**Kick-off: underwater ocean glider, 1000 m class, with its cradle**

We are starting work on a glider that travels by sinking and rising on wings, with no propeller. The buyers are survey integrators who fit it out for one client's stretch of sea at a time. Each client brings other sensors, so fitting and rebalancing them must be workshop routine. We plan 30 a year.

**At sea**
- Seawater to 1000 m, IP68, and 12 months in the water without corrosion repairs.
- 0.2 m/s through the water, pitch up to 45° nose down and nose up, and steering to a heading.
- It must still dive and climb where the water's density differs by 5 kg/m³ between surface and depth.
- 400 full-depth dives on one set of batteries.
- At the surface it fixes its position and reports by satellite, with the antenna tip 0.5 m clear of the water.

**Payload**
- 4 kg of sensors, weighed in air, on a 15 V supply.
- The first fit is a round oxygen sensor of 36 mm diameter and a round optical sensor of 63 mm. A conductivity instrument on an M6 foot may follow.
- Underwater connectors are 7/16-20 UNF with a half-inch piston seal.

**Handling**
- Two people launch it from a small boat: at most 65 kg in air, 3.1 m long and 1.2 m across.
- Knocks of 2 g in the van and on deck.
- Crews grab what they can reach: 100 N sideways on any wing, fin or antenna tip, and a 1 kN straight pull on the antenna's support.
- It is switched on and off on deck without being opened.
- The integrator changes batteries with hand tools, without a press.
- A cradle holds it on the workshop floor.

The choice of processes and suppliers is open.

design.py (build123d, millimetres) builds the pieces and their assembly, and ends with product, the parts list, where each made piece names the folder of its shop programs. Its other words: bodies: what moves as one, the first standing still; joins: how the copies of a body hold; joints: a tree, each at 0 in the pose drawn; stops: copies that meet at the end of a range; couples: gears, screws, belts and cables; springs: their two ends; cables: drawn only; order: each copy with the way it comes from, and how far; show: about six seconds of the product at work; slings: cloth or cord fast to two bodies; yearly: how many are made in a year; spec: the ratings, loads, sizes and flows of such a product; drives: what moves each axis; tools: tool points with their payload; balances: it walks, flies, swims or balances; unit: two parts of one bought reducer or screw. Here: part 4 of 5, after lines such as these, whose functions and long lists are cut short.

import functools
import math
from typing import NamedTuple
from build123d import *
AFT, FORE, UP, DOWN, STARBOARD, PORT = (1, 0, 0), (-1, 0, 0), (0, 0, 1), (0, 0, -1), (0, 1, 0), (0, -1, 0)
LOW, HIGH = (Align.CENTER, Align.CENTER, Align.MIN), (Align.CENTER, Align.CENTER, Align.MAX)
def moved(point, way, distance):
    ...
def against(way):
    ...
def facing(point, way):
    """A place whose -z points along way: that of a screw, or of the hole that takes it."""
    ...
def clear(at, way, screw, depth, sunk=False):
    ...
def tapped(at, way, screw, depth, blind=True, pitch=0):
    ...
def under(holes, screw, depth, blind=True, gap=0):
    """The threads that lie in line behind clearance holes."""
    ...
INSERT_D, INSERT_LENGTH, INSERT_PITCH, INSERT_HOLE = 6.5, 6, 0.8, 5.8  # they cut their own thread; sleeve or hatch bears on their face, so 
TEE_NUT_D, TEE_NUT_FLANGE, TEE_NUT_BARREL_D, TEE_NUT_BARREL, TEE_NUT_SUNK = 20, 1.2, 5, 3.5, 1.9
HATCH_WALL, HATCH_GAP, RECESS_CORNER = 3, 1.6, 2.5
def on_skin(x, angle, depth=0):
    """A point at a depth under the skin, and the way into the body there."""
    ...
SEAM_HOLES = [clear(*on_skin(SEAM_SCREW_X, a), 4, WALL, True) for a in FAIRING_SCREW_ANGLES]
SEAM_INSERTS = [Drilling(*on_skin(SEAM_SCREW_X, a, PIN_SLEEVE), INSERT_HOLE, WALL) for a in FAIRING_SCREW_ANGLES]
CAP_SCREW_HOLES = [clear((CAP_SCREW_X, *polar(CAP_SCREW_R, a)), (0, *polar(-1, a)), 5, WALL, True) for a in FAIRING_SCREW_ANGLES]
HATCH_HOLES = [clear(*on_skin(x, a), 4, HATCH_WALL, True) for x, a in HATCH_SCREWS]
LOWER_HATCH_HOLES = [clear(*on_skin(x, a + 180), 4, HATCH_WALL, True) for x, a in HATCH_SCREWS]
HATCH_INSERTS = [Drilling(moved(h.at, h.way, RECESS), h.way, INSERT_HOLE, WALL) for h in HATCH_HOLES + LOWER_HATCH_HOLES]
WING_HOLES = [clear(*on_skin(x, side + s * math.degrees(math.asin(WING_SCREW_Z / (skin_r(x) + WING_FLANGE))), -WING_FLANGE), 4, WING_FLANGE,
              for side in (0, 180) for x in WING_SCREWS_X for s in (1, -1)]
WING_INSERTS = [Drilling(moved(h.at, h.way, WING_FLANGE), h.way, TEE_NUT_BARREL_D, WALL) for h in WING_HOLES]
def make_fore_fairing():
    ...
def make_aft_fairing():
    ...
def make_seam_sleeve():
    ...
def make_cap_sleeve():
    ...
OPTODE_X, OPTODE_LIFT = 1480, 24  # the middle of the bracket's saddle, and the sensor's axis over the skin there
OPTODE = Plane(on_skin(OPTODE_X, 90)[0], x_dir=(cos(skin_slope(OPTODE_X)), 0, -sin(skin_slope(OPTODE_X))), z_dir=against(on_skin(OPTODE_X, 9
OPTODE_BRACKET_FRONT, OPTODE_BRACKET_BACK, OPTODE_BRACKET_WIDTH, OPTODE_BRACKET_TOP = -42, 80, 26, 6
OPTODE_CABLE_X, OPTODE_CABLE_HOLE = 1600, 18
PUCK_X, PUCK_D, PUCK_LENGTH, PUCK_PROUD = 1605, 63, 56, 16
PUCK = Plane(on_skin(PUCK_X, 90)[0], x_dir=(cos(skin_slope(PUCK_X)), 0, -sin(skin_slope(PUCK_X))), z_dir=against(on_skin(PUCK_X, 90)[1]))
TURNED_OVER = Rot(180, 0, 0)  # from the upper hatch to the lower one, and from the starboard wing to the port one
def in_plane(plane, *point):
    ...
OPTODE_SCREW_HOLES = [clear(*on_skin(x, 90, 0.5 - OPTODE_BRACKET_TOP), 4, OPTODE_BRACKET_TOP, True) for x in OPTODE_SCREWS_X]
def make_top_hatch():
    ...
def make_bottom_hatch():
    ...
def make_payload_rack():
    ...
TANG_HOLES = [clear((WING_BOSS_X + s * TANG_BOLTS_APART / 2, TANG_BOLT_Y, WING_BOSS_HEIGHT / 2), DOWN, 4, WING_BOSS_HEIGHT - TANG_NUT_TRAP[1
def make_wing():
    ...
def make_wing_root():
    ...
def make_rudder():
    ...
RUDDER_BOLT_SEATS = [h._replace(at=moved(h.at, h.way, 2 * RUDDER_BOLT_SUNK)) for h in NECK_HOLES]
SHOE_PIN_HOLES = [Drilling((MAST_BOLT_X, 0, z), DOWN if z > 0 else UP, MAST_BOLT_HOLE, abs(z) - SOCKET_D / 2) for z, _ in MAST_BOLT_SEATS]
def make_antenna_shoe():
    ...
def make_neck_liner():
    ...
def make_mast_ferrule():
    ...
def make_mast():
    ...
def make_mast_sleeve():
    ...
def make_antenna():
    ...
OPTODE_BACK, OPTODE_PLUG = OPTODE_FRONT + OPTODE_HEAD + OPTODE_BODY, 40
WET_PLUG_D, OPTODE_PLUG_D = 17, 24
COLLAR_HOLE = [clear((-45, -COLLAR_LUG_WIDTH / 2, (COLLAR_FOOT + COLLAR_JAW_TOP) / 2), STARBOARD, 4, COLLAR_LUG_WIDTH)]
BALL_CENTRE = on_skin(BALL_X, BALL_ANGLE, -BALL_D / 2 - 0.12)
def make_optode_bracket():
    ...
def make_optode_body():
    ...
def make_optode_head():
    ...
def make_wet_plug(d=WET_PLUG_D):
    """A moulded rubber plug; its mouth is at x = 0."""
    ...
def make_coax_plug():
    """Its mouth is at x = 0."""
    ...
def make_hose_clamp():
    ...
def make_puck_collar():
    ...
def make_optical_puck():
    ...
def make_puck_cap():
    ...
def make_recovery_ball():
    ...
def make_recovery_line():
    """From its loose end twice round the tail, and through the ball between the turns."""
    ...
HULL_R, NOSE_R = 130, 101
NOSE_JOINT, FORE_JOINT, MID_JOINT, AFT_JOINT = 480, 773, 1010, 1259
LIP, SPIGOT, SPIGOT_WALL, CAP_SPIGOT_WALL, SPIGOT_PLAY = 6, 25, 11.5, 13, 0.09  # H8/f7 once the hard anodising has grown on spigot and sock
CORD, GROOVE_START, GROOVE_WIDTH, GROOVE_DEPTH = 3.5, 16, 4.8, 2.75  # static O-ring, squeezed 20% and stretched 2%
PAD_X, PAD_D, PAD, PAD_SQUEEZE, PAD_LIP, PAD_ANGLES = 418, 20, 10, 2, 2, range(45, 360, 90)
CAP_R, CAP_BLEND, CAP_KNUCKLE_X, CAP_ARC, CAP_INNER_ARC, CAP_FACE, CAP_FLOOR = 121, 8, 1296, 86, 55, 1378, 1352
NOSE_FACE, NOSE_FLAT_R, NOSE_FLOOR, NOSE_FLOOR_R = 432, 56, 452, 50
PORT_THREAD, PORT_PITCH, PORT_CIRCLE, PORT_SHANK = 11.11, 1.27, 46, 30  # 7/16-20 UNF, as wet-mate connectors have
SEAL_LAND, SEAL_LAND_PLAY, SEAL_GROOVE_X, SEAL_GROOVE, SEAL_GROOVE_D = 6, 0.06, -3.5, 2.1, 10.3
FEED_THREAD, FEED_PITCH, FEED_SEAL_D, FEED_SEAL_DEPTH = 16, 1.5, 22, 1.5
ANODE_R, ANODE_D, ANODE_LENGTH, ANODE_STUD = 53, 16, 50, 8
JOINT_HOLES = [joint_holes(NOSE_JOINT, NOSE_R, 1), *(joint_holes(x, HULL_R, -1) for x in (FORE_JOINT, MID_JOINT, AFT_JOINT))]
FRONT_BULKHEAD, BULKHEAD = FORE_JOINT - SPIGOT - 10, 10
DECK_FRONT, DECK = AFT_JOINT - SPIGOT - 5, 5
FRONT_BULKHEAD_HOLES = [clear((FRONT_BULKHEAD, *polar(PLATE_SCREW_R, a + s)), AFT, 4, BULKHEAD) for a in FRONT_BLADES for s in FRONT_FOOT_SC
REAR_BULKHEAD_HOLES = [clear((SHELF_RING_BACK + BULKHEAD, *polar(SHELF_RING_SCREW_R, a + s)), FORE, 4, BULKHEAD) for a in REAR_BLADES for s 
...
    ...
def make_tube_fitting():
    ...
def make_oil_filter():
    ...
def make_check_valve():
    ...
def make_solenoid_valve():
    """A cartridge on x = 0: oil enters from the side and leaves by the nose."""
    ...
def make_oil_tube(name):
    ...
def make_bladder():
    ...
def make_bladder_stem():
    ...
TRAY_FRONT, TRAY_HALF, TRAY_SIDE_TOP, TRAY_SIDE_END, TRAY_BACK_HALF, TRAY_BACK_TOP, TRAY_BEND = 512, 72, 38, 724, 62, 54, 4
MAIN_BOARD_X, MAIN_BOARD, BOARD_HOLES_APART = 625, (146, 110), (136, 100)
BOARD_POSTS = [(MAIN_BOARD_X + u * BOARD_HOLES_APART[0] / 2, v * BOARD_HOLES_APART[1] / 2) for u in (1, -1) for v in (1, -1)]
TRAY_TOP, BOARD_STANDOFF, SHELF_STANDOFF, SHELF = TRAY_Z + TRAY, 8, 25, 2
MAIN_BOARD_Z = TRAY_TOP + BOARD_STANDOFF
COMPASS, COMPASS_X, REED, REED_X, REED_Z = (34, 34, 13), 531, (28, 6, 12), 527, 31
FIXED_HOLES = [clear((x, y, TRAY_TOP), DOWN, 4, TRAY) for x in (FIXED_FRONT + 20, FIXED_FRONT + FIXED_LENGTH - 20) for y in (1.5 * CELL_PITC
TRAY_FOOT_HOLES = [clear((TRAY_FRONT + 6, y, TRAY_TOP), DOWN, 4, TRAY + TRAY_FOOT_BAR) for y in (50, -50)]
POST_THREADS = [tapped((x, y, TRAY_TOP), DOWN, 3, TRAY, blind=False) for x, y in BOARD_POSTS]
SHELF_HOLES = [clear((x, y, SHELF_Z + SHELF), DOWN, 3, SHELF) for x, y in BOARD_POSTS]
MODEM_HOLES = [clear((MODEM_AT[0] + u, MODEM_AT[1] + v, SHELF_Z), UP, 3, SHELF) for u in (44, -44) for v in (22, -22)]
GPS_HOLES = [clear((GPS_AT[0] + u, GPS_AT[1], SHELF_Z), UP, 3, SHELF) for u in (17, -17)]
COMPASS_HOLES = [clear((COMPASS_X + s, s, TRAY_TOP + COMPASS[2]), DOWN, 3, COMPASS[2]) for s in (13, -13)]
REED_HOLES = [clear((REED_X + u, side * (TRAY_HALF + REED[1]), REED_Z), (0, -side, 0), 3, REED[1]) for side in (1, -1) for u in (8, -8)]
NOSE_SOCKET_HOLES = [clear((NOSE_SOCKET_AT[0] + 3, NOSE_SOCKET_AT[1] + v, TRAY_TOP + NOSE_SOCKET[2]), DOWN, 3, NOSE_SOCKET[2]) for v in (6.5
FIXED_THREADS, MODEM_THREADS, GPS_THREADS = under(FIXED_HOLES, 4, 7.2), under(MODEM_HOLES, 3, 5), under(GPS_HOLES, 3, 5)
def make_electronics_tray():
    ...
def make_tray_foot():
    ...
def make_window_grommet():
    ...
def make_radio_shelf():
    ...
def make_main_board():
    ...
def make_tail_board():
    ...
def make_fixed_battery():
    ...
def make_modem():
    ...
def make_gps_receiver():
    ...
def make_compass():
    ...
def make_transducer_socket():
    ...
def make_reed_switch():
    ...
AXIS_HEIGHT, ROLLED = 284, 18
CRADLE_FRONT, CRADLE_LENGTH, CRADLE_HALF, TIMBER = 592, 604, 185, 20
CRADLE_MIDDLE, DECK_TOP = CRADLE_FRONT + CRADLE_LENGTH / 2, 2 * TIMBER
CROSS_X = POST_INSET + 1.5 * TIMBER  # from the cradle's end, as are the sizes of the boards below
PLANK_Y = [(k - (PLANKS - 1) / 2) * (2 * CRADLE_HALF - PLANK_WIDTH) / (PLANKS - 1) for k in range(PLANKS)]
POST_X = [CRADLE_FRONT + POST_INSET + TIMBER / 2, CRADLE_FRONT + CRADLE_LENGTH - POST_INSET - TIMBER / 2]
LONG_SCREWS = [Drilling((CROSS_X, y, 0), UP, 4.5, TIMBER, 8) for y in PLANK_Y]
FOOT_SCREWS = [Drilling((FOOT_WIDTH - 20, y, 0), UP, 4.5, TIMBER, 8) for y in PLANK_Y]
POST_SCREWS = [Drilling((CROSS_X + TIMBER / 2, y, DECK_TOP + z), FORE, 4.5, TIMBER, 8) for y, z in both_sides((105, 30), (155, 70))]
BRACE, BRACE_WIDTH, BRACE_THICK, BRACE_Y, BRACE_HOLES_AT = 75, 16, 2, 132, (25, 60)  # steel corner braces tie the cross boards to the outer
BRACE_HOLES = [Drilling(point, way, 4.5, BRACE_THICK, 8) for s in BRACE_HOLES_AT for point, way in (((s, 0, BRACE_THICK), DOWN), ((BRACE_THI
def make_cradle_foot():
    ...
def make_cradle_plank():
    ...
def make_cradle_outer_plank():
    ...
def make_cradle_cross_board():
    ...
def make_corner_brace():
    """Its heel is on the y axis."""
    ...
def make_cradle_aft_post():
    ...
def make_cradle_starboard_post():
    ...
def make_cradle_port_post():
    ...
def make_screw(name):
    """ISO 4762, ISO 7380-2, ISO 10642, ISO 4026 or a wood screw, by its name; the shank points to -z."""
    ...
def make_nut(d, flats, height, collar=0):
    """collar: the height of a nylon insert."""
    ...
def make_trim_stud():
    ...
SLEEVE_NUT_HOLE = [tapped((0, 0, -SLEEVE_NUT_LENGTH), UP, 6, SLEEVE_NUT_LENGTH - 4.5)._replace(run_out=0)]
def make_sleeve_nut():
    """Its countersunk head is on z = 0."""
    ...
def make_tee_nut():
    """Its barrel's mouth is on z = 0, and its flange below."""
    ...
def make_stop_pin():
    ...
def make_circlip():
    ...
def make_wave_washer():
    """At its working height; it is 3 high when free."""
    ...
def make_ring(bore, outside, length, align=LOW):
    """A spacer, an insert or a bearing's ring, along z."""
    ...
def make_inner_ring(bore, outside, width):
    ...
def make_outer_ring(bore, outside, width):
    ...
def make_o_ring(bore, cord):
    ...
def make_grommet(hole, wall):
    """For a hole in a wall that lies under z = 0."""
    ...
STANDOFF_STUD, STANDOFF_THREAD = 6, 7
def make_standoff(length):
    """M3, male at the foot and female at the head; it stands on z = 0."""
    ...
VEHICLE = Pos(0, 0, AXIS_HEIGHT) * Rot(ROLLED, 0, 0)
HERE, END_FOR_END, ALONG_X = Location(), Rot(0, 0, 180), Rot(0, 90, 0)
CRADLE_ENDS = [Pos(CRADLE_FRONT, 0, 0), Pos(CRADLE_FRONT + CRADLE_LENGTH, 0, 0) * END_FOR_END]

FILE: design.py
BRACE_PLACES = [end * Pos(CROSS_X + TIMBER / 2, y, DECK_TOP) for end in CRADLE_ENDS for y in (BRACE_Y, -BRACE_Y)]
ON_OPTODE, ON_PUCK = OPTODE.location, TURNED_OVER * PUCK.location
WORM_PLACE = Pos(WORM_X, 0, WORM_Z) * Rot(0, 0, 90)
WORM_MOTOR_PLACE = Pos(WORM_X, WORM_MOTOR_Y, WORM_Z) * Rot(0, 0, -90)
WHEEL_PLACE = Pos(WHEEL_FRONT, 0, SCREW_Z)
PINION_PLACES = [Pos(PINION_X, *p) for p in (ROLL_MOTOR, ROLL_POT)]
ROLL_MOTOR_PLACE, ROLL_POT_PLACE = (Pos(MOTOR_FACE, *p) for p in (ROLL_MOTOR, ROLL_POT))
OIL_POT_PLACES = [Pos(DECK_FRONT, OIL_POT_Y, RESERVOIR[1]), Pos(DECK_FRONT, -OIL_POT_Y, RESERVOIR[1]) * TURNED_OVER]
ANTENNA_SEAT, OPTODE_SEAT, TEST_SEAT, PUCK_SEAT, RELIEF_SEAT, SPARE_SEAT, SAIL_SEAT, SENSOR_SEAT = (port.at for port in CAP_PORTS)
CONNECTOR_SEATS = [OPTODE_SEAT, TEST_SEAT, PUCK_SEAT, SPARE_SEAT, SAIL_SEAT]
PLUG_PLACES = [*(Pos(*moved(p, AFT, 8)) for p in CONNECTOR_SEATS), ON_PUCK * Pos(0, 0, PUCK_PROUD - PUCK_LENGTH) * ALONG_X]
SADDLE_PLACES = [place for x in (ROOM_FRONT, PACK_BACK - PACK_SADDLE) for place in (Pos(x, 0, 0), Pos(x + PACK_SADDLE, 0, 0) * END_FOR_END)]
TIE_PLACES = [*(Pos(x, LEAD_ARM_Y, LEAD_ARM_Z) for x in LEAD_ARM_TIES), Pos(TROUGH_POST_X, TROUGH_KEEL_Y, TROUGH_POST_Z) * END_FOR_END]
O_RING_X, STAB_RING_X = GROOVE_START + GROOVE_WIDTH / 2, STAB_GROOVE_START + STAB_GROOVE / 2
HULL_SEAT, NOSE_SEAT = (round(2 * (r - LIP - SPIGOT_PLAY - GROOVE_DEPTH)) for r in (HULL_R, NOSE_R))  # the rings are drawn stretched on to their grooves
HULL_RING, NOSE_RING = HULL_SEAT - 4, NOSE_SEAT - 4


def taken(place, holes):
    """Holes of a piece, where that piece stands."""
    return [h._replace(at=tuple((place * Pos(h.at)).position), way=tuple((place * Pos(h.way)).position - place.position)) for h in holes]


def set_screws(place, holes, length, seat):
    """Set screws drawn down on to a flat that lies seat below the shaft's surface."""
    return taken(place, [h._replace(at=moved(h.at, h.way, h.depth - 0.4 + seat - length)) for h in holes])


SCREWS = {  # name: size, and the holes that the heads sit on
    "Seam screw": ("ISO10642 M4x12", SEAM_HOLES),
    "Fairing screw": ("ISO10642 M5x16", CAP_SCREW_HOLES),
    "Hatch screw": ("ISO10642 M4x8", HATCH_HOLES + LOWER_HATCH_HOLES),
    "Wing screw": ("ISO10642 M4x12", WING_HOLES),
    "Tang bolt": ("ISO10642 M4x30", TANG_HOLES + taken(TURNED_OVER, TANG_HOLES)),
    "Rudder bolt": ("ISO10642 M6x55", RUDDER_BOLT_SEATS[:2]),
    "Shoe screw": ("ISO4762 M4x50", SHOE_PIN_HOLES[:1]),
    "Bracket screw": ("ISO10642 M4x16", OPTODE_SCREW_HOLES),
    "Collar screw": ("ISO4762 M4x25", taken(ON_PUCK, COLLAR_HOLE)),
    "Hull screw": ("ISO10642 M4x10", [h for holes in JOINT_HOLES for h in holes]),
    "Bulkhead screw": ("ISO4762 M4x16", FRONT_BULKHEAD_HOLES + REAR_BULKHEAD_HOLES),
    "Carrier screw": ("ISO4762 M6x10", CARRIER_HOLES),
    "Post screw": ("ISO4762 M5x16", FOAM_POST_HOLES),
    "Guard screw": ("ISO4762 M3x8", GUARD_HOLES),
    "Deck screw": ("ISO4762 M4x12", DECK_HOLES),
    "Keeper screw": ("ISO7380-2 M4x6", FRONT_KEEPERS + WORM_KEEPER + REAR_KEEPERS),
    "Worm end screw": ("ISO7380-2 M4x6", [WORM_KEEPER[0]._replace(at=(WORM_X, -HOUSING_HALF, WORM_Z))]),
    "Rod screw": ("ISO10642 M5x16", REAR_ROD_HOLES),
    "Wheel screw": ("ISO10642 M4x12", WHEEL_HOLES),
    "Housing screw": ("ISO4762 M3x16", HOUSING_HOLES),
    "Retainer screw": ("ISO4762 M3x8", RETAINER_HOLES),
    "Pitch motor screw": ("ISO4762 M2x6", WORM_MOTOR_HOLES),
    "Roll motor screw": ("ISO4762 M2x6", ROLL_MOTOR_HOLES),
    "Pitch pot screw": ("ISO4762 M4x16", PITCH_POT_HOLE),
    "Nut screw": ("ISO4762 M4x16", NUT_HOLES),
    "Cage screw": ("ISO10642 M4x12", REAR_CAGE_HOLES[:2] + FRONT_CAGE_HOLES[:2]),
    "Weight screw": ("ISO10642 M5x16", REAR_CAGE_HOLES[2:] + FRONT_CAGE_HOLES[2:]),
    "Saddle screw": ("ISO4762 M4x20", FRONT_SADDLE_HOLES + REAR_SADDLE_HOLES),
    "Trough screw": ("ISO10642 M3x10", TROUGH_HOLES),
    "Arm screw": ("ISO10642 M3x10", LEAD_ARM_HOLES),
    "Clip screw": ("ISO4762 M4x10", CLIP_HOLES),
    "Pinion set screw": ("ISO4026 M3x4", [h for p in PINION_PLACES for h in set_screws(p, PINION_HOLE, 4, SHAFT_D / 2 - SHAFT_FLAT)]),
    "Wheel set screw": ("ISO4026 M3x4", set_screws(WHEEL_PLACE, WORM_WHEEL_HOLE, 4, 0.5)),
    "Worm set screw": ("ISO4026 M2.5x3", set_screws(WORM_PLACE, WORM_HOLE, 3, SHAFT_D / 2 - SHAFT_FLAT)),
    "Coupling set screw": ("ISO4026 M3x6", set_screws(HERE, COUPLING_HOLES, 6, SHAFT_D / 2 - SHAFT_FLAT)),
    "Flange screw": ("ISO4762 M4x16", FLANGE_HOLES),
    "Block screw": ("ISO4762 M4x30", BLOCK_HOLES),
    "Gallery plug": ("ISO4762 M5x6", GALLERY[1:]),
    "Bleed screw": ("ISO4762 M4x6", BLEED_PORT),
    "Pump screw": ("ISO10642 M3x10", PUMP_HOLES),
    "Bridge screw": ("ISO4762 M3x12", BRIDGE_HOLES),
    "Pump motor screw": ("ISO4762 M3x8", PUMP_MOTOR_HOLES),
    "Boost screw": ("ISO4762 M3x10", BOOST_HOLES),
    "Oil pot screw": ("ISO4762 M3x10", OIL_POT_HOLES),
    "Tail board screw": ("ISO4762 M3x6", [clear(in_plane(ON_TAIL_BOARD, u, v, BOARD), AFT, 3, BOARD) for u, v in TAIL_BOARD_OWN_HOLES]),
    "Tray screw": ("ISO4762 M4x12", TRAY_HOLES),
    "Foot screw": ("ISO4762 M4x20", TRAY_FOOT_HOLES),

    "Battery screw": ("ISO4762 M4x10", FIXED_HOLES),
    "Shelf screw": ("ISO4762 M3x8", SHELF_HOLES),
    "Radio screw": ("ISO4762 M3x6", MODEM_HOLES + GPS_HOLES),
    "Compass screw": ("ISO4762 M3x16", COMPASS_HOLES),
    "Socket screw": ("ISO4762 M3x16", NOSE_SOCKET_HOLES),
    "Reed screw": ("ISO4762 M3x10", REED_HOLES)}
WOOD_SCREWS = {
    "Brace screw": ("WOOD 4x16", [h for place in BRACE_PLACES for h in taken(place, BRACE_HOLES)]),
    "Long wood screw": ("WOOD 4x70", [h for end in CRADLE_ENDS for h in taken(end, LONG_SCREWS)]),
    "Wood screw": ("WOOD 4x35", [h for holes in (FOOT_SCREWS, POST_SCREWS) for end in CRADLE_ENDS for h in taken(end, holes)])}
INSERTS = SEAM_INSERTS + [h._replace(at=moved(h.at, h.way, -0.1)) for h in HATCH_INSERTS]
TEE_NUTS = [h._replace(at=moved(h.at, h.way, TEE_NUT_SUNK)) for h in WING_INSERTS]
TRIM_STUDS = [h._replace(at=(NOSE_FACE + TRIM_STUD_IN - TRIM_STUD, *h.at[1:])) for h in TRIM_HOLES]
BRACKET_NUTS = [h._replace(at=moved(h.at, h.way, OPTODE_BRACKET_TOP - 0.5 + HATCH_WALL + 0.07), way=against(h.way)) for h in OPTODE_SCREW_HOLES]
COLLAR_NUT = taken(ON_PUCK, [h._replace(at=moved(h.at, h.way, h.depth), way=against(h.way)) for h in COLLAR_HOLE])
FOOT_NUTS = [h.from_behind() for h in TRAY_FOOT_HOLES]
TANG_NUTS = [h.from_behind() for h in SCREWS["Tang bolt"][1]]
NUTS = BRACKET_NUTS + COLLAR_NUT + FOOT_NUTS + SHOE_PIN_HOLES[1:] + TANG_NUTS
STOP_PINS = [h._replace(at=moved(h.at, h.way, STOP_PIN - STOP_PIN_OUT)) for h in FIXED_STOP_HOLES + ROLLING_STOP_HOLE]
TRIM_NUT = (5, 8, 4.7, 1.5)
NOSE_ANODE = [TRIM_HOLES[0]._replace(at=moved(TRIM_HOLES[0].at, FORE, sum(TRIM_NUT[2:])))]


def fitted(piece, *places):
    """Copies of a piece in the vehicle."""
    return [VEHICLE * place * piece for place in places or [HERE]]


def seated(piece, holes):
    return fitted(piece, *(facing(h.at, h.way) for h in holes))


def screws(name):
    size, holes = SCREWS[name]
    return seated(make_screw(size), holes)


def coaxial(x, y=0, z=0):
    """For standard parts, whose axis is their z."""
    return Pos(x, y, z) * ALONG_X


if __name__ == "__main__":
    shaft, pump_shaft, axle = make_output_shaft(), make_output_shaft(PUMP_SHAFT), make_axle()
    roll_bearings = [coaxial(FRONT_BULKHEAD + BULKHEAD - ROLL_BEARING[2]), coaxial(REAR_BEARING)]
    screw_bearings = [coaxial(HOUSING_BACK - k * SCREW_BEARING[2], 0, SCREW_Z) for k in (2, 1)]
    worm_bearing, tail_bearing = facing((WORM_X, -HOUSING_HALF, WORM_Z), PORT), coaxial(SCREW_BACK, 0, SCREW_Z)
    foot, plank, cross_board, aft_post = make_cradle_foot(), make_cradle_plank(), make_cradle_cross_board(), make_cradle_aft_post()
    assembly = Compound(children=[
        *[end * foot for end in CRADLE_ENDS],  # Cradle foot
        *[Pos(CRADLE_MIDDLE, y, 0) * plank for y in PLANK_Y[1:-1]],  # Cradle plank
        *[Pos(CRADLE_MIDDLE, 0, 0) * side * Pos(0, PLANK_Y[-1], 0) * make_cradle_outer_plank() for side in (HERE, END_FOR_END)],  # Cradle outer plank
        *[end * cross_board for end in CRADLE_ENDS],  # Cradle cross board
        Pos(POST_X[0], 0, 0) * make_cradle_starboard_post(),  # Cradle starboard post-1
        Pos(POST_X[0], 0, 0) * make_cradle_port_post(),  # Cradle port post-1
        *[Pos(POST_X[1], 0, 0) * side * aft_post for side in (HERE, END_FOR_END)],  # Cradle aft post
        *[facing(h.at, h.way) * make_screw("WOOD 4x70") for h in WOOD_SCREWS["Long wood screw"][1]],  # Long wood screw
        *[facing(h.at, h.way) * make_screw("WOOD 4x35") for h in WOOD_SCREWS["Wood screw"][1]],  # Wood screw
        *[place * make_corner_brace() for place in BRACE_PLACES],  # Corner brace
        *[facing(h.at, h.way) * make_screw("WOOD 4x16") for h in WOOD_SCREWS["Brace screw"][1]],  # Brace screw
        VEHICLE * make_fore_fairing(),  # Fore fairing-1
        VEHICLE * make_aft_fairing(),  # Aft fairing-1
        VEHICLE * make_top_hatch(),  # Top hatch-1
        VEHICLE * TURNED_OVER * make_bottom_hatch(),  # Bottom hatch-1
        *fitted(make_payload_rack(), ON_OPTODE, TURNED_OVER * ON_OPTODE),  # Payload rack
        *fitted(make_wing(), HERE, TURNED_OVER),  # Wing
        *fitted(make_wing_root(), HERE, TURNED_OVER),  # Wing root
        VEHICLE * make_rudder(),  # Rudder-1
        VEHICLE * make_antenna_shoe(),  # Antenna shoe-1
        VEHICLE * make_mast_ferrule(),  # Mast ferrule-1
        VEHICLE * make_mast(),  # Mast-1
        VEHICLE * make_mast_sleeve(),  # Mast sleeve-1
        VEHICLE * make_antenna(),  # Antenna-1
        VEHICLE * make_neck_liner(),  # Neck liner-1
        *seated(make_sleeve_nut(), RUDDER_BOLT_SEATS[2:]),  # Sleeve nut
        *fitted(make_seam_sleeve(), *(facing(h.at, h.way) * ALONG_X for h in SEAM_HOLES)),  # Seam sleeve
        *fitted(make_cap_sleeve(), *(facing(h.at, h.way) * ALONG_X for h in CAP_SCREW_HOLES)),  # Cap sleeve
        VEHICLE * make_nose_spider(),  # Nose spider-1
        *fitted(make_rubber_pad(PAD_D, PAD), *(facing(h.at, against(h.way)) for h in PADS)),  # Centring pad
        *seated(make_ring(4, INSERT_D, INSERT_LENGTH, HIGH), INSERTS),  # Insert
        *seated(make_tee_nut(), TEE_NUTS),  # Tee nut
        VEHICLE * ON_OPTODE * make_optode_bracket(),  # Optode bracket-1
        VEHICLE * ON_OPTODE * make_optode_body(),  # Optode body-1
        VEHICLE * ON_OPTODE * make_optode_head(),  # Optode head-1
        VEHICLE * ON_OPTODE * make_hose_clamp(),  # Hose clamp-1
        VEHICLE * facing(*on_skin(OPTODE_CABLE_X, 90)) * make_grommet(OPTODE_CABLE_HOLE, HATCH_WALL + 0.5),  # Hatch grommet-1
        VEHICLE * ON_PUCK * make_puck_collar(),  # Puck collar-1
        VEHICLE * ON_PUCK * make_optical_puck(),  # Optical puck-1
        VEHICLE * ON_PUCK * make_puck_cap(),  # Puck cap-1
        *seated(make_nut(4, 7, 3.2, 1.8), NUTS),  # Nut
        VEHICLE * facing(*BALL_CENTRE) * make_recovery_ball(),  # Recovery ball-1
        VEHICLE * make_recovery_line(),  # Recovery line-1
        VEHICLE * make_nose_cap(),  # Nose cap-1
        VEHICLE * make_electronics_hull(),  # Electronics hull-1
        VEHICLE * make_fore_battery_hull(),  # Fore battery hull-1
        VEHICLE * make_aft_battery_hull(),  # Aft battery hull-1
        VEHICLE * make_aft_end_cap(),  # Aft end cap-1
        VEHICLE * coaxial(NOSE_JOINT + O_RING_X) * make_o_ring(NOSE_SEAT, CORD),  # Nose O-ring-1
        *fitted(make_o_ring(HULL_SEAT, CORD), *(coaxial(x - O_RING_X) for x in (FORE_JOINT, MID_JOINT, AFT_JOINT))),  # Hull O-ring
        *fitted(make_trim_plate(), *(Pos(TRIM_BACK - k * TRIM_THICK, 0, 0) for k in range(1, TRIM_PLATES + 1))),  # Trim plate
        *seated(make_trim_stud(), TRIM_STUDS),  # Trim stud
        *seated(make_nut(*TRIM_NUT), TRIM_HOLES),  # Trim nut
        *seated(make_nose_anode(), NOSE_ANODE),  # Nose anode
        VEHICLE * make_transducer(),  # Transducer-1
        *fitted(make_wet_connector(), *(Pos(p) for p in CONNECTOR_SEATS)),  # Wet connector
        *fitted(make_wet_plug(), *PLUG_PLACES),  # Wet plug
        VEHICLE * ON_OPTODE * Pos(OPTODE_BACK, 0, OPTODE_LIFT) * make_wet_plug(OPTODE_PLUG_D),  # Optode plug-1
        VEHICLE * Pos(ANTENNA_SEAT) * make_coax_connector(),  # Coax connector-1
        VEHICLE * Pos(*moved(ANTENNA_SEAT, AFT, 8)) * make_coax_plug(),  # Coax plug-1
        *fitted(make_o_ring(10, 1.5), *(coaxial(*moved(p, AFT, SEAL_GROOVE_X)) for p in [*CONNECTOR_SEATS, ANTENNA_SEAT])),  # Connector O-ring
        VEHICLE * Pos(SENSOR_SEAT) * make_pressure_sensor(),  # Pressure sensor-1
        VEHICLE * Pos(RELIEF_SEAT) * make_relief_valve(),  # Relief valve-1
        *seated(make_anode(), ANODE_HOLES),  # Anode
        VEHICLE * make_float_carrier(),  # Float carrier-1
        *fitted(make_float(), *(Rot(a, 0, 0) * Pos(CAP_FACE + CARRIER, FLOAT_R, 0) for a in FLOAT_ANGLES)),  # Float
        *fitted(make_foam_post(), *(Pos(moved(h.at, h.way, h.depth)) for h in FOAM_POST_HOLES)),  # Foam post
        VEHICLE * make_front_bulkhead(),  # Front bulkhead-1
        VEHICLE * make_rear_bulkhead(),  # Rear bulkhead-1
        VEHICLE * make_harness_guard(),  # Harness guard-1
        *fitted(make_outer_ring(*ROLL_BEARING), *roll_bearings),  # Roll bearing outer
        *fitted(make_inner_ring(*ROLL_BEARING), *roll_bearings),  # Roll bearing inner
        VEHICLE * coaxial(FRONT_PLATE + PLATE - CIRCLIP_X - CIRCLIP) * make_circlip(),  # Circlip-1
        VEHICLE * coaxial(REAR_BEARING + ROLL_BEARING[2]) * make_wave_washer(),  # Wave washer-1
        VEHICLE * ROLL_MOTOR_PLACE * make_roll_gearmotor(),  # Roll gearmotor-1
        VEHICLE * ROLL_MOTOR_PLACE * shaft,  # Roll gearmotor shaft-1
        VEHICLE * ROLL_POT_PLACE * make_roll_pot(),  # Roll pot-1
        VEHICLE * ROLL_POT_PLACE * shaft,  # Roll pot shaft-1
        *fitted(make_roll_pinion(), *PINION_PLACES),  # Roll pinion
        VEHICLE * make_roll_wheel(),  # Roll wheel-1
        *seated(make_stop_pin(), STOP_PINS),  # Stop pin
        *fitted(axle, Pos(FRONT_PLATE + PLATE, 0, 0) * END_FOR_END, Pos(REAR_PLATE, 0, 0)),  # Axle
        VEHICLE * coaxial(FRONT_PLATE + PLATE) * make_grommet(AXLE_BORE_D, AXLE_LENGTH),  # Cable bush-1
        VEHICLE * make_front_carriage_plate(),  # Front carriage plate-1
        VEHICLE * make_rear_carriage_plate(),  # Rear carriage plate-1
        *fitted(make_guide_rod(), *(Pos(p) for p in at_x(FRONT_PLATE, RODS))),  # Guide rod
        *fitted(make_stop_sleeve(), *(Pos(p) for p in at_x(FRONT_PLATE + PLATE, RODS))),  # Stop sleeve
        VEHICLE * make_pitch_drive_housing(),  # Pitch drive housing-1
        VEHICLE * make_bearing_retainer(),  # Bearing retainer-1
        *fitted(make_outer_ring(*SCREW_BEARING), *screw_bearings, worm_bearing),  # Drive bearing outer
        *fitted(make_inner_ring(*SCREW_BEARING), *screw_bearings, worm_bearing),  # Drive bearing inner
        VEHICLE * tail_bearing * make_outer_ring(*TAIL_BEARING),  # Tail bearing outer-1
        VEHICLE * tail_bearing * make_inner_ring(*TAIL_BEARING),  # Tail bearing inner-1
        VEHICLE * WORM_MOTOR_PLACE * make_pitch_gearmotor(),  # Pitch gearmotor-1
        VEHICLE * WORM_MOTOR_PLACE * Rot(-90, 0, 0) * shaft,  # Pitch gearmotor shaft-1
        VEHICLE * WORM_PLACE * make_worm(),  # Worm-1
        VEHICLE * WHEEL_PLACE * make_worm_wheel(),  # Worm wheel-1
        *fitted(make_nut(8, 13, LOCK_NUT), coaxial(WHEEL_FRONT - LOCK_NUT, 0, SCREW_Z), coaxial(CROWN - PISTON_CROWN - LOCK_NUT, *RESERVOIR)),  # Lock nut
        VEHICLE * make_ball_screw(),  # Ball screw-1
        VEHICLE * make_ball_nut(),  # Ball nut-1
        VEHICLE * make_pitch_pot_body(),  # Pitch pot-1
        VEHICLE * make_pitch_pot_rod(),  # Pitch pot rod-1
        VEHICLE * make_front_cage_plate(),  # Front cage plate-1
        VEHICLE * make_rear_cage_plate(),  # Rear cage plate-1
        *seated(make_guide_bush(), bush_seats(CAGE_FRONT, AFT) + bush_seats(CAGE_BACK, FORE)),  # Guide bush
        *fitted(make_tie_bar(), *(Pos(p) for p in at_x(ROOM_FRONT, TIE_BARS))),  # Tie bar
        VEHICLE * make_main_battery(),  # Main battery-1
        *fitted(make_pack_saddle(), *SADDLE_PLACES),  # Pack saddle
        *fitted(make_rubber_pad(PACK_PAD_D, PACK_PAD), *(facing(p, AFT) for p in at_x(ROOM_FRONT, PACK_PADS))),  # Pack pad
        VEHICLE * make_offset_weight(),  # Offset weight-1
        VEHICLE * make_lead_trough(),  # Lead trough-1
        VEHICLE * make_lead_arm(),  # Lead arm-1
        *fitted(make_cable_tie(), *TIE_PLACES),  # Cable tie
        *fitted(make_lead_clip(), *(clip.location for clip in CLIPS)),  # Lead clip
        VEHICLE * make_engine_deck(),  # Engine deck-1
        VEHICLE * coaxial(PUMP_FRONT, *DECK_CABLE) * make_grommet(DECK_CABLE_D, DECK),  # Deck grommet-1
        VEHICLE * make_reservoir_cup(),  # Reservoir cup-1
        VEHICLE * make_reservoir_cylinder(),  # Reservoir cylinder-1
        VEHICLE * make_diaphragm(),  # Rolling diaphragm-1
        VEHICLE * make_piston(),  # Piston-1
        VEHICLE * coaxial(SPRING_FRONT, *RESERVOIR) * make_piston_spring(),  # Piston spring-1
        *fitted(make_pot_lever(), *BOTH_POTS),  # Pot lever
        VEHICLE * make_crown_plate(),  # Crown plate-1
        VEHICLE * make_crown_bolt(),  # Crown bolt-1
        *fitted(make_oil_pot_body(), *OIL_POT_PLACES),  # Oil pot
        *fitted(make_oil_pot_wiper(), *OIL_POT_PLACES),  # Oil pot wiper
        VEHICLE * make_valve_block(),  # Valve block-1
        VEHICLE * coaxial(CUP_BACK + 0.6, -VALVE_Y) * make_o_ring(6, 1.5),  # Block O-ring-1
        VEHICLE * Pos(SOLENOID_PORT) * make_solenoid_valve(),  # Solenoid valve-1
        VEHICLE * coaxial(*moved(SOLENOID_PORT, AFT, VALVE_GROOVE_X)) * make_o_ring(VALVE_GROOVE_D - 0.2, 1),  # Seat O-ring-1
        VEHICLE * Pos(CHECK_PORT) * make_check_valve(),  # Check valve-1
        VEHICLE * Pos(PUMP_IN) * make_oil_filter(),  # Oil filter-1
        *fitted(make_tube_fitting(), *(Pos(p) for p in FITTING_SEATS)),  # Tube fitting
        VEHICLE * make_oil_tube("Suction tube"),  # Suction tube-1
        VEHICLE * make_oil_tube("Boost tube"),  # Boost tube-1
        VEHICLE * make_oil_tube("Pressure tube"),  # Pressure tube-1
        VEHICLE * make_main_pump(),  # Main pump-1
        VEHICLE * Pos(PUMP_FRONT - 3, *PUMP) * END_FOR_END * pump_shaft,  # Main pump shaft-1
        VEHICLE * make_pump_motor(),  # Pump motor-1
        VEHICLE * Pos(BRIDGE_FRONT + 2, *PUMP) * pump_shaft,  # Pump motor shaft-1
        VEHICLE * make_pump_bridge(),  # Pump bridge-1
        VEHICLE * make_pump_coupling(),  # Pump coupling-1
        VEHICLE * make_boost_pump(),  # Boost pump-1
        VEHICLE * make_feed_through(),  # Feed-through-1
        VEHICLE * make_transfer_tube(),  # Transfer tube-1
        *fitted(make_o_ring(7.5, 1.5), coaxial(STAB_TIPS[0] + STAB_RING_X), coaxial(STAB_TIPS[1] - STAB_RING_X)),  # Stab O-ring
        VEHICLE * coaxial(CAP_FACE - FEED_SEAL_DEPTH / 2) * make_o_ring(17, 2),  # Feed-through O-ring-1
        VEHICLE * make_bladder(),  # Bladder-1
        VEHICLE * make_bladder_stem(),  # Bladder stem-1
        VEHICLE * ON_TAIL_BOARD.location * make_tail_board(),  # Tail board-1
        *seated(make_standoff(TAIL_STANDOFF), TAIL_BOARD_THREADS),  # Tail standoff
        VEHICLE * make_electronics_tray(),  # Electronics tray-1
        VEHICLE * make_tray_foot(),  # Tray foot-1
        VEHICLE * make_window_grommet(),  # Window grommet-1
        VEHICLE * make_fixed_battery(),  # Fixed battery-1
        *seated(make_standoff(BOARD_STANDOFF), POST_THREADS),  # Board standoff
        VEHICLE * Pos(MAIN_BOARD_X, 0, MAIN_BOARD_Z) * make_main_board(),  # Main board-1
        *fitted(make_standoff(SHELF_STANDOFF), *(Pos(x, y, MAIN_BOARD_Z + BOARD) for x, y in BOARD_POSTS)),  # Shelf standoff
        VEHICLE * make_radio_shelf(),  # Radio shelf-1
        VEHICLE * make_modem(),  # Satellite modem-1
        VEHICLE * make_gps_receiver(),  # GPS receiver-1
        VEHICLE * make_compass(),  # Compass-1
        VEHICLE * make_transducer_socket(),  # Transducer socket-1
        *fitted(make_reed_switch(), *(Pos(REED_X, side * (TRAY_HALF + REED[1] / 2), REED_Z) for side in (1, -1))),  # Reed switch
        *screws("Seam screw"),  # Seam screw
        *screws("Fairing screw"),  # Fairing screw
        *screws("Hatch screw"),  # Hatch screw
        *screws("Wing screw"),  # Wing screw
        *screws("Tang bolt"),  # Tang bolt
        *screws("Rudder bolt"),  # Rudder bolt
        *screws("Shoe screw"),  # Shoe screw
        *screws("Bracket screw"),  # Bracket screw
        *screws("Collar screw"),  # Collar screw
        *screws("Hull screw"),  # Hull screw
        *screws("Bulkhead screw"),  # Bulkhead screw
        *screws("Carrier screw"),  # Carrier screw
        *screws("Post screw"),  # Post screw
        *screws("Guard screw"),  # Guard screw
        *screws("Deck screw"),  # Deck screw
        *screws("Keeper screw"),  # Keeper screw

        *screws("Worm end screw"),  # Worm end screw
        *screws("Rod screw"),  # Rod screw
        *screws("Wheel screw"),  # Wheel screw
        *screws("Housing screw"),  # Housing screw
        *screws("Retainer screw"),  # Retainer screw
        *screws("Pitch motor screw"),  # Pitch motor screw
        *screws("Roll motor screw"),  # Roll motor screw
        *screws("Pitch pot screw"),  # Pitch pot screw
        *screws("Nut screw"),  # Nut screw
        *screws("Cage screw"),  # Cage screw
        *screws("Weight screw"),  # Weight screw
        *screws("Saddle screw"),  # Saddle screw
        *screws("Trough screw"),  # Trough screw
        *screws("Arm screw"),  # Arm screw
        *screws("Clip screw"),  # Clip screw
        *screws("Pinion set screw"),  # Pinion set screw
        *screws("Wheel set screw"),  # Wheel set screw
        *screws("Worm set screw"),  # Worm set screw
        *screws("Coupling set screw"),  # Coupling set screw
        *screws("Flange screw"),  # Flange screw
        *screws("Block screw"),  # Block screw
        *screws("Gallery plug"),  # Gallery plug
        *screws("Bleed screw"),  # Bleed screw
        *screws("Pump screw"),  # Pump screw
        *screws("Bridge screw"),  # Bridge screw
        *screws("Pump motor screw"),  # Pump motor screw
        *screws("Boost screw"),  # Boost screw
        *screws("Oil pot screw"),  # Oil pot screw
        *screws("Tail board screw"),  # Tail board screw
        *screws("Tray screw"),  # Tray screw
        *screws("Foot screw"),  # Foot screw
        *screws("Battery screw"),  # Battery screw
        *screws("Shelf screw"),  # Shelf screw
        *screws("Radio screw"),  # Radio screw
        *screws("Compass screw"),  # Compass screw
        *screws("Socket screw"),  # Socket screw
        *screws("Reed screw"),  # Reed screw
    ])


# ---------------------------------------------------------------- the product
def at(*point):
    return [round(v, 3) for v in (VEHICLE * Pos(*point)).position]


def way(direction):
    return [round(v, 6) for v in (Rot(ROLLED, 0, 0) * Pos(tuple(direction))).position]


def copies(name, *numbers):
    return [f"{name}-{n}" for n in numbers]


def every(name, first=1, last=None):
    return copies(name, *range(first, (last or len({**SCREWS, **WOOD_SCREWS}[name][1])) + 1))


def female(holes):
    return [{"male": False, "d": h.d, "pitch": h.pitch, "from": list(h.at), "to": list(moved(h.at, h.way, h.depth))} for h in holes]


def male(d, pitch, start, direction, length):
    return [{"male": True, "d": d, "pitch": pitch, "from": list(start), "to": list(moved(start, direction, length))}]


def made(name, material, finish, **more):
    return {name: {"folder": name.lower().replace(" ", "_").replace("-", "_"), "material": material, "finish": finish, **more}}


def bought(name, what, material, finish, grams, threads=(), **more):
    return {name: {"bought": what, "material": material, "finish": finish, "grams": grams, **({"threads": list(threads)} if threads else {}), **more}}


def put(names, direction, travel, **more):
    return {"put": names if isinstance(names, list) else [names], "from": way(direction), "travel": travel, **more}


def laid_in(name):
    return {"put": [name], "in_place": "opened"}


def tied(names):
    return {"put": names, "in_place": "tied"}


def entered(name, holes, first=1, travel=None):
    """Each copy comes along its own hole."""
    return [put(f"{name}-{first + k}", against(h.way), travel or 12) for k, h in enumerate(holes)]


def driven(name, first=1, last=None):
    size, holes = SCREWS[name]
    holes, travel = holes[first - 1:last], float(size.split("x")[1]) + 4
    if len({tuple(round(w, 3) for w in h.way) for h in holes}) == 1:
        return [put(every(name, first, last), against(holes[0].way), travel)]
    return entered(name, holes, first, travel)


def group(name, first, *steps):
    return {"group": name, "steps": [{"put": first if isinstance(first, list) else [first]}, *steps]}


def bearing(name, number):
    return [f"{name} outer-{number}", f"{name} inner-{number}"]


def cable(d, finish, *points, body="hull"):
    """Points are (x, y, z, direction) on the body last named."""
    through = []
    for point in points:
        if isinstance(point, str):
            body = point
        else:
            through.append([body, at(*point[:3]), way(Vector(point[3]).normalized())])
    return {"d": d, "finish": finish, "through": through}


ALUMINIUM, STAINLESS, ACETAL, LAMINATE = "aluminium 6061-T6", "stainless steel 316", "acetal (POM)", "phenolic laminate"
YELLOW, BLACK, HULL_FINISH = "#e3dc28 plastic", "#141416 plastic", "dark grey anodised aluminium"
ROLL_GEARMOTOR = "brushed DC motor 16 mm 15 V 5 W with 4-stage planetary gearbox 690:1, 13 rpm, 0.6 N m"
PITCH_GEARMOTOR = "brushed DC motor 16 mm 15 V 5 W with 2-stage planetary gearbox 9:1, 1500 rpm, 0.025 N m"
BALL_SCREW = "ball screw and nut 10 x 4, thread 298 long, ends machined, 4.6 kN"
PUMP_UNIT, PUMP_MOTOR = "axial piston micro pump 0.018 cm3 a turn, 30 MPa", "brushed DC motor 35 mm 15 V 40 W, 4000 rpm, 0.08 N m"
PORT_STEM = male(PORT_THREAD, PORT_PITCH, (0, 0, 0), FORE, PORT_SHANK)
CONNECTOR_STEM = male(PORT_THREAD, PORT_PITCH, (-SEAL_LAND, 0, 0), FORE, PORT_SHANK - SEAL_LAND)
BLADDER = "oil bladder 900 cm3, NBR, with bonded M8x1 stem, face seal and anti-extrusion button for 14 MPa"
OIL_POT = f"slide potentiometer 10k, {OIL_POT_TRAVEL} mm travel"


def standoff_threads(length):
    return male(3, 0.5, (0, 0, 0), DOWN, STANDOFF_STUD) + female([tapped((0, 0, length), DOWN, 3, min(STANDOFF_THREAD, length - 2))])


PIECES = {
    **made("Cradle foot", "pine", "pine"), **made("Cradle plank", "pine", "pine"), **made("Cradle outer plank", "pine", "pine"), **made("Cradle cross board", "pine", "pine"),
    **made("Cradle starboard post", "pine", "pine"), **made("Cradle port post", "pine", "pine"), **made("Cradle aft post", "pine", "pine"),
    **made("Fore fairing", "HDPE", YELLOW), **made("Aft fairing", "HDPE", YELLOW),
    **made("Top hatch", "ASA", BLACK), **made("Bottom hatch", "ASA", BLACK),
    **made("Wing", LAMINATE, "#141416 paint"), **made("Wing root", "ASA", BLACK), **made("Rudder", LAMINATE, "#141416 paint"),
    **made("Antenna shoe", ACETAL, "#dcdcd2 plastic"), **made("Mast ferrule", "PVC", BLACK), **made("Mast", LAMINATE, "#ff5a1e paint"), **made("Mast sleeve", "PVC", "#e0c020 plastic"),
    **made("Neck liner", ACETAL, "white plastic"), **made("Optode bracket", "ASA", BLACK), **made("Puck collar", "ASA", BLACK), **made("Tray foot", "PETG", BLACK),
    **made("Float carrier", "aluminium 5052-H32", HULL_FINISH), **made("Foam post", ACETAL, "white plastic"), **made("Payload rack", "ASA", BLACK), **made("Nose spider", "ASA", BLACK),
    **{k: v for name in ("Pack saddle", "Lead trough", "Lead arm") for k, v in made(name, "PETG", BLACK).items()},
    **made("Nose cap", ALUMINIUM, HULL_FINISH), **made("Electronics hull", ALUMINIUM, HULL_FINISH), **made("Fore battery hull", ALUMINIUM, HULL_FINISH),
    **made("Aft battery hull", ALUMINIUM, HULL_FINISH), **made("Aft end cap", ALUMINIUM, HULL_FINISH, threads=female(FEED_PORT)), **made("Trim plate", STAINLESS, "#141416 paint"),
    **{k: v for name in ("Front bulkhead", "Rear bulkhead", "Front carriage plate", "Rear carriage plate", "Front cage plate", "Rear cage plate", "Tie bar", "Pitch drive housing",
                         "Engine deck", "Reservoir cup", "Reservoir cylinder", "Valve block", "Pump bridge", "Crown plate") for k, v in made(name, ALUMINIUM, "aluminium").items()},
    **made("Axle", "aluminium 7075-T6", "aluminium"), **made("Guide rod", "stainless steel 303", "stainless steel"), **made("Worm", "stainless steel 303", "stainless steel"),
    **{k: v for name in ("Bearing retainer", "Transfer tube", "Pot lever", "Seam sleeve", "Cap sleeve") for k, v in made(name, STAINLESS, "stainless steel").items()}, **made("Piston spring", "stainless steel 304", "stainless steel"),
    **made("Worm wheel", "phosphor bronze", "bronze"), **made("Roll pinion", "brass C360", "brass"), **made("Offset weight", "brass C360", "brass"),
    **made("Roll wheel", ACETAL, "white plastic"), **made("Stop sleeve", ACETAL, "white plastic"), **made("Piston", ACETAL, "white plastic"),
    **made("Crown bolt", "stainless steel 303", "stainless steel", threads=male(CROWN_BOLT_D, 1, (CROWN_BOLT_TIP, *RESERVOIR), AFT, CROWN_BOLT_THREAD)),
    **made("Feed-through", STAINLESS, "stainless steel", threads=male(FEED_THREAD, FEED_PITCH, (FEED_FRONT, 0, 0), AFT, FEED_RELIEF - FEED_FRONT)),
    **{k: v for name in TUBES for k, v in made(name, STAINLESS, "stainless steel").items()},
    **made("Electronics tray", "aluminium 5052-H32", "aluminium"), **made("Radio shelf", "aluminium 5052-H32", "aluminium"), **made("Harness guard", "aluminium 5052-H32", "aluminium"),
    **made("Main board", "FR4", "green plastic"), **made("Tail board", "FR4", "green plastic"),
    **{name: {"bought": size, "material": STAINLESS, "finish": "stainless steel"} for name, (size, _) in {**SCREWS, **WOOD_SCREWS}.items()},
    **{name: {"bought": size, "material": STAINLESS, "finish": "stainless steel"}
       for name, size in (("Nut", "ISO10511 M4"), ("Trim nut", "ISO7040 M5"), ("Lock nut", "ISO4035 M8x1"), ("Trim stud", f"ROD M5x{TRIM_STUD}"), ("Stop pin", f"ISO2338 {STOP_PIN_D}x{STOP_PIN}"))},
    **bought("Insert", f"self-tapping threaded insert M4, {INSERT_D} x {INSERT_LENGTH}", STAINLESS, "stainless steel", 0.9,
             male(INSERT_D, -INSERT_PITCH, (0, 0, 0), DOWN, INSERT_LENGTH) + female([tapped((0, 0, 0), DOWN, 4, INSERT_LENGTH)])),
    **{k: v for name in ("Keeper screw", "Worm end screw")
       for k, v in bought(name, "flanged button screw ISO 7380-2 M4 x 6", STAINLESS, "stainless steel", 1.3, male(4, 0.7, (0, 0, 0), DOWN, KEEPER_LENGTH)).items()},
    **bought("Gallery plug", "sealing screw M5 x 6, O-ring under its head, 40 MPa", STAINLESS, "stainless steel", 2.8, male(5, 0.8, (0, 0, 0), DOWN, 6)),
    **bought("Bleed screw", "sealing screw M4 x 6, O-ring under its head", STAINLESS, "stainless steel", 1.6, male(4, 0.7, (0, 0, 0), DOWN, 6)),
    **bought("Tee nut", "tee nut M4 x 3.5, pronged flange 20", STAINLESS, "stainless steel", 3.1, female([tapped((0, 0, 0), DOWN, 4, TEE_NUT_BARREL + TEE_NUT_FLANGE)])),
    **bought("Circlip", "shaft circlip DIN 471 20 x 1.2, groove 19 x 1.3", "spring steel", "blackened spring steel", 1.3),
    **bought("Wave washer", "wave spring washer for a 32 mm bore, 31.6 x 26.4 x 0.4, 50 N", "spring steel", "bright steel", 0.7, flexible=True),
    **bought("Guide bush", "flanged sintered bush 12 x 18 x 12, flange 24 x 3", "sintered bronze SINT-A50, oil-soaked", "bronze", 15),
    **{f"{name} {ring}": {"bought": f"BEARING {size}"} for name, size in (("Roll bearing", 6804), ("Drive bearing", 688), ("Tail bearing", 686)) for ring in ("outer", "inner")},
    **{name: {"bought": f"ORING {size}", "material": "rubber NBR"} for name, size in (("Nose O-ring", f"{NOSE_RING}x{CORD}"), ("Hull O-ring", f"{HULL_RING}x{CORD}"),
                                                                                     ("Block O-ring", "6x1.5"), ("Stab O-ring", "7.5x1.5"), ("Feed-through O-ring", "17x2"),
                                                                                     ("Connector O-ring", "10x1.5"), ("Seat O-ring", "4.2x1"))},
    **bought("Antenna", "potted Iridium and GPS antenna with its moulded 50 ohm lead, 1000 m", "polyurethane", BLACK, 130),
    **bought("Sleeve nut", "countersunk sleeve nut M6, 8 x 22, hexagon socket", STAINLESS, "stainless steel", 6, female(SLEEVE_NUT_HOLE)),
    "Centring pad": {"bought": f"FOOT {PAD_D}x{PAD}", "material": "rubber CR"}, "Pack pad": {"bought": f"FOOT {PACK_PAD_D}x{PACK_PAD}", "material": "rubber CR"},
    **bought("Cable tie", "cable tie 2.5 x 100, nylon, 80 N", "PA6", "white plastic", 0.2, flexible=True), **bought("Lead clip", "nylon P-clip 4 mm, 10 wide, M4, black", "PA6", BLACK, 0.5),
    **bought("Transducer socket", "keyed latching socket, 2 poles, 250 V, for two M3 screws, with pigtail", "PBT", BLACK, 8),
    **bought("Optode body", "oxygen optode 36 mm, RS-232, 5 to 15 V 0.2 W", "titanium", "#28508c paint", 170),
    **bought("Optode head", "oxygen optode 36 mm, RS-232, 5 to 15 V 0.2 W", "polyurethane", BLACK, 45),
    **bought("Hose clamp", "worm-drive hose clip 32 to 50, 8 wide", STAINLESS, "stainless steel", 12),
    **bought("Optical puck", "fluorescence and backscatter sensor 63 x 56, RS-232, 7 to 15 V 0.9 W", "acetal", BLACK, 280),
    **bought("Puck cap", "push-on protective cap 63", "rubber", "#d8c820 rubber", 20),
    **bought("Recovery ball", "perforated float ball 42", "PP", "white plastic", 6),
    **bought("Recovery line", "braided cord 3 mm", "cord", YELLOW, 6, flexible=True),
    **bought("Deck grommet", "cable grommet 20 x 5", "rubber CR", "black rubber", 2), **bought("Hatch grommet", "cable grommet 18 x 3", "rubber CR", "black rubber", 1),
    **bought("Cable bush", "slit flanged cable bush 11 x 14 x 28", "rubber NBR", "black rubber", 2), **bought("Window grommet", "edge grommet for 4 mm sheet", "rubber CR", "black rubber", 2),
    **bought("Transducer", "acoustic transducer 64 mm, 13 kHz, 33 nF, for altimeter and transponder, 7/16-20 stem with face seal, 400 mm lead", "polyurethane", "black rubber", 380, male(PORT_THREAD, PORT_PITCH, (NOSE_FACE, 0, 0), AFT, NOSE_FLOOR + 4 - NOSE_FACE)),
    **bought("Wet connector", "wet-mate bulkhead connector 7/16-20 with face and piston seals, keyed", STAINLESS, "stainless steel", 42, CONNECTOR_STEM),
    **bought("Wet plug", "wet-mate cable plug, keyed", "rubber CR", "black rubber", 14),
    **bought("Optode plug", "wet-mate cable plug 24 mm for the optode, keyed", "rubber CR", "black rubber", 20),
    **bought("Coax connector", "wet-mate coaxial bulkhead connector 50 ohm, 3 GHz, 7/16-20 with face and piston seals, SMA pigtail", STAINLESS, "stainless steel", 40, CONNECTOR_STEM),
    **bought("Coax plug", "wet-mate coaxial cable plug 50 ohm, 3 GHz", "rubber CR", "black rubber", 8),
    **bought("Pressure sensor", "pressure sensor 0 to 14 MPa, compensated 5 kilohm bridge, 10 mV/V, four wires, 7/16-20 with face seal", STAINLESS, "stainless steel", 64, PORT_STEM),
    **bought("Relief valve", "hull relief and vacuum valve, 7/16-20 with face seal", STAINLESS, "stainless steel", 49, PORT_STEM),
    **bought("Anode", "zinc pencil anode 16 x 50, M6 stud", "zinc", "zinc", 72, male(6, 1, (0, 0, 0), DOWN, ANODE_STUD)),
    **bought("Nose anode", "zinc anode 20 x 28, tapped M5", "zinc", "zinc", 59, female(NOSE_ANODE_HOLE)),
    **bought("Float", "syntactic foam block 100 x 50 x 50, 0.40 g/cm3, rated 1000 m", "syntactic foam", "white plastic", 100),
    **bought("Corner brace", "steel corner brace 75 x 75 x 16 x 2, four countersunk holes", "steel", "blackened steel", 35),
    **bought("Roll gearmotor", ROLL_GEARMOTOR, "steel", "steel", 66, female(MOTOR_THREADS)), **bought("Roll gearmotor shaft", ROLL_GEARMOTOR, "steel", "steel", 2),
    **bought("Pitch gearmotor", PITCH_GEARMOTOR, "steel", "steel", 52, female(MOTOR_THREADS)), **bought("Pitch gearmotor shaft", PITCH_GEARMOTOR, "steel", "steel", 2),
    **bought("Roll pot", "3-turn potentiometer 10k, servo mount", "PBT", "blue plastic", 20, female(MOTOR_THREADS)), **bought("Roll pot shaft", "3-turn potentiometer 10k, servo mount", "steel", "steel", 2),
    **bought("Pitch pot", "linear potentiometer 10k, 125 mm stroke", "aluminium", "black anodised aluminium", 55, female(under(PITCH_POT_HOLE, 4, 9.5))),
    **bought("Pitch pot rod", "linear potentiometer 10k, 125 mm stroke", "stainless steel", "stainless steel", 18, male(4, 0.7, (PACK_BACK, *PITCH_POT), AFT, CAGE - 0.5)),
    **bought("Ball screw", BALL_SCREW, "bearing steel", "bright steel", 185, male(8, 1, (SCREW_FRONT, 0, SCREW_Z), AFT, 7)), **bought("Ball nut", BALL_SCREW, "bearing steel", "grey steel", 150),
    **bought("Main battery", "lithium primary battery pack, 72 D cells 4S18P, 15 V 260 Ah, with protection (fuses, diodes) and thermistor", "lithium cells", "#2a5cb8 plastic", 9000),
    **bought("Fixed battery", "lithium primary battery pack, 24 D cells 4S6P, 15 V 87 Ah, with protection (fuses, diodes) and thermistor", "lithium cells", "#2a5cb8 plastic", 3000, female(FIXED_THREADS)),
    **bought("Rolling diaphragm", "rolling diaphragm 136 x 128, fabric-backed NBR", "rubber NBR fabric", "black rubber", 42, flexible=True),
    **bought("Oil pot", OIL_POT, "PBT", BLACK, 20, female(OIL_POT_THREADS)), **bought("Oil pot wiper", OIL_POT, "PBT", "white plastic", 2),
    **bought("Solenoid valve", "latching solenoid cartridge valve 15 V 8 W, 14 MPa, M10x1 with face seal", STAINLESS, "stainless steel", 65, male(10, 1, (0, 0, 0), FORE, 7)),
    **bought("Check valve", "check valve M8x1 to 4 mm tube, 20 MPa, with face seal", STAINLESS, "stainless steel", 20, male(8, 1, (0, 0, 0), FORE, 7)),
    **bought("Oil filter", "in-line oil filter 15 micron, M5 to 4 mm tube, with face seal", STAINLESS, "stainless steel", 24, male(5, 0.8, (0, 0, 0), FORE, 5)),
    **bought("Tube fitting", "compression fitting M5 to 4 mm tube, 20 MPa, with face seal", STAINLESS, "stainless steel", 6, male(5, 0.8, (0, 0, 0), FORE, 5)),
    **bought("Main pump", PUMP_UNIT, "steel", "steel", 230, female(PUMP_THREADS)), **bought("Main pump shaft", PUMP_UNIT, "steel", "steel", 2),
    **bought("Pump motor", PUMP_MOTOR, "steel", "black paint", 335, female(PUMP_MOTOR_THREADS)), **bought("Pump motor shaft", PUMP_MOTOR, "steel", "steel", 2),
    **bought("Pump coupling", "Oldham coupling 16 x 22, bores 4 and 4, 0.7 N m", "aluminium", "aluminium", 9, female(COUPLING_HOLES)),
    **bought("Boost pump", "gear pump with DC motor 15 V 8 W, 0.5 MPa, 145 mL/min, with relief valve", "steel", "steel", 190, female(BOOST_THREADS)),
    **bought("Bladder", BLADDER, "rubber NBR", "black rubber", 76), **bought("Bladder stem", BLADDER, STAINLESS, "stainless steel", 16, male(8, 1, (CAP_FACE + FEED_HEAD, 0, 0), FORE, 8)),
    **{k: v for name, length in (("Tail standoff", TAIL_STANDOFF), ("Board standoff", BOARD_STANDOFF), ("Shelf standoff", SHELF_STANDOFF))
       for k, v in bought(name, f"hexagon standoff M3 x {length}, male and female", "brass", "nickel", round(0.2 * length, 1), standoff_threads(length)).items()},
    **bought("Satellite modem", "Iridium satellite modem 15 V 4 W", "aluminium", "aluminium", 170, female(MODEM_THREADS)),
    **bought("GPS receiver", "GPS receiver with antenna switch 3.3 V 0.2 W", "tin plate", "tin", 15, female(GPS_THREADS)),
    **bought("Compass", "three-axis compass module 3.3 V 0.1 W", "ABS", BLACK, 16),
    **bought("Reed switch", "flanged reed switch 1 A", "PBT", BLACK, 3)}

BODIES = {
    "hull": [],
    "carriage": ["Front carriage plate-1", "Rear carriage plate-1", "Roll wheel-1", "Pitch drive housing-1", "Bearing retainer-1", "Pitch gearmotor-1", "Pitch pot-1", "Tail bearing outer-1", "Cable bush-1", "Circlip-1", "Keeper screw-3",
                 "Stop pin-3", "Lead arm-1", "Lead clip-2", "Clip screw-2", *copies("Cable tie", 1, 2),
                 *(c for name in ("Axle", "Guide rod", "Stop sleeve", "Roll bearing inner") for c in copies(name, 1, 2)), *copies("Drive bearing outer", 1, 2, 3),
                 *(c for name in ("Rod screw", "Wheel screw", "Housing screw", "Retainer screw", "Pitch motor screw", "Pitch pot screw", "Arm screw") for c in every(name))],
    "pack": ["Main battery-1", "Offset weight-1", "Front cage plate-1", "Rear cage plate-1", "Ball nut-1", "Pitch pot rod-1", *copies("Tie bar", 1, 2), *copies("Guide bush", 1, 2, 3, 4),
             "Lead trough-1", "Cable tie-3", *copies("Pack saddle", 1, 2, 3, 4), *copies("Pack pad", 1, 2, 3),
             *(c for name in ("Nut screw", "Cage screw", "Weight screw", "Saddle screw", "Trough screw") for c in every(name))],
    "screw": ["Ball screw-1", "Worm wheel-1", "Lock nut-1", "Wheel set screw-1", "Tail bearing inner-1", *copies("Drive bearing inner", 1, 2)],
    "worm": ["Worm-1", "Pitch gearmotor shaft-1", "Worm set screw-1", "Worm end screw-1", "Drive bearing inner-3"],
    "roll pinion": ["Roll pinion-1", "Roll gearmotor shaft-1", "Pinion set screw-1"],
    "pot pinion": ["Roll pinion-2", "Roll pot shaft-1", "Pinion set screw-2"],
    "piston": ["Piston-1", "Rolling diaphragm-1", "Crown plate-1", "Crown bolt-1", "Lock nut-2", *copies("Pot lever", 1, 2), *copies("Oil pot wiper", 1, 2)],
    "pump shaft": ["Pump motor shaft-1", "Pump coupling-1", "Main pump shaft-1", *every("Coupling set screw")]}

# Screws and thin nuts in metal go in with medium thread lock, which is not drawn
POSTS = ["Cradle starboard post-1", "Cradle port post-1", *copies("Cradle aft post", 1, 2)]
JOINS = [
    *([f"Tee nut-{k + 1}", "Aft fairing-1", "press"] for k in range(len(TEE_NUTS))),  # from inside; their prongs are not drawn
    *(["Fore fairing-1", post, "rests"] for post in POSTS),
    *([f"Wing-{k}", f"Wing root-{k}", "glue"] for k in (1, 2)),
    ["Payload rack-1", "Top hatch-1", "glue"], ["Payload rack-2", "Bottom hatch-1", "glue"],
    ["Mast-1", "Mast ferrule-1", "glue"], ["Mast sleeve-1", "Mast-1", "glue"], ["Antenna-1", "Mast sleeve-1", "glue"],
    ["Hose clamp-1", "Optode body-1", "clamp"], ["Hose clamp-1", "Optode bracket-1", "clamp"],
    ["Puck collar-1", "Bottom hatch-1", "glue"], ["Puck collar-1", "Optical puck-1", "clamp"], ["Puck cap-1", "Optical puck-1", "press"],
    *([f"Wet plug-{k}", f"Wet connector-{k}", "press"] for k in range(1, 6)), ["Optode plug-1", "Optode body-1", "press"], ["Wet plug-6", "Optical puck-1", "press"],  # pushed on, under locking sleeves
    *([f"Float-{k + 1}", "Float carrier-1", "glue"] for k in range(len(FLOAT_ANGLES))),
    ["Coax plug-1", "Coax connector-1", "press"], *([f"Centring pad-{k + 1}", "Nose spider-1", "glue"] for k in range(len(PADS))),
    ["Recovery line-1", "Aft fairing-1", "tie"], ["Recovery line-1", "Recovery ball-1", "tie"],
    ["Roll bearing outer-1", "Front bulkhead-1", "press"], *([f"Stop pin-{k}", "Front bulkhead-1" if k < 3 else "Front carriage plate-1", "press"] for k in (1, 2, 3)),
    *([f"Pack pad-{k}", "Front cage plate-1", "glue"] for k in (1, 2, 3)), *([f"Cable tie-{k}", "Lead arm-1" if k < 3 else "Lead trough-1", "tie"] for k in (1, 2, 3)),
    *([f"Guide rod-{k}", other, "press"] for k in (1, 2) for other in ("Front carriage plate-1", f"Stop sleeve-{k}")),
    ["Axle-1", "Front carriage plate-1", "press"], ["Axle-2", "Rear carriage plate-1", "press"],
    *([f"Drive bearing outer-{k}", "Pitch drive housing-1", "press"] for k in (1, 2, 3)), ["Drive bearing inner-3", "Worm-1", "press"],
    ["Tail bearing inner-1", "Ball screw-1", "press"],
    *([f"Guide bush-{k}", "Front cage plate-1" if k < 3 else "Rear cage plate-1", "press"] for k in (1, 2, 3, 4)),  # drawn at their size when pressed in
    *([f"Pot lever-{k}", other, how] for k in (1, 2) for other, how in (("Piston-1", "press"), (f"Oil pot wiper-{k}", "glue"))),
    # The fittings' nuts swage a ferrule on to each tube, and can be undone
    *([f"{tube}-1", fitting, "crimp"] for tube, ends in zip(TUBES, (copies("Tube fitting", 1, 2), ["Tube fitting-3", "Oil filter-1"], ["Tube fitting-4", "Check valve-1"])) for fitting in ends)]

OPTODE_UP, OPTODE_AFT, PUCK_OUT = OPTODE.z_dir, OPTODE.x_dir, Vector(PUCK.z_dir.X, 0, -PUCK.z_dir.Z)
FIRST_HATCH_INSERT = len(SEAM_INSERTS) + 1
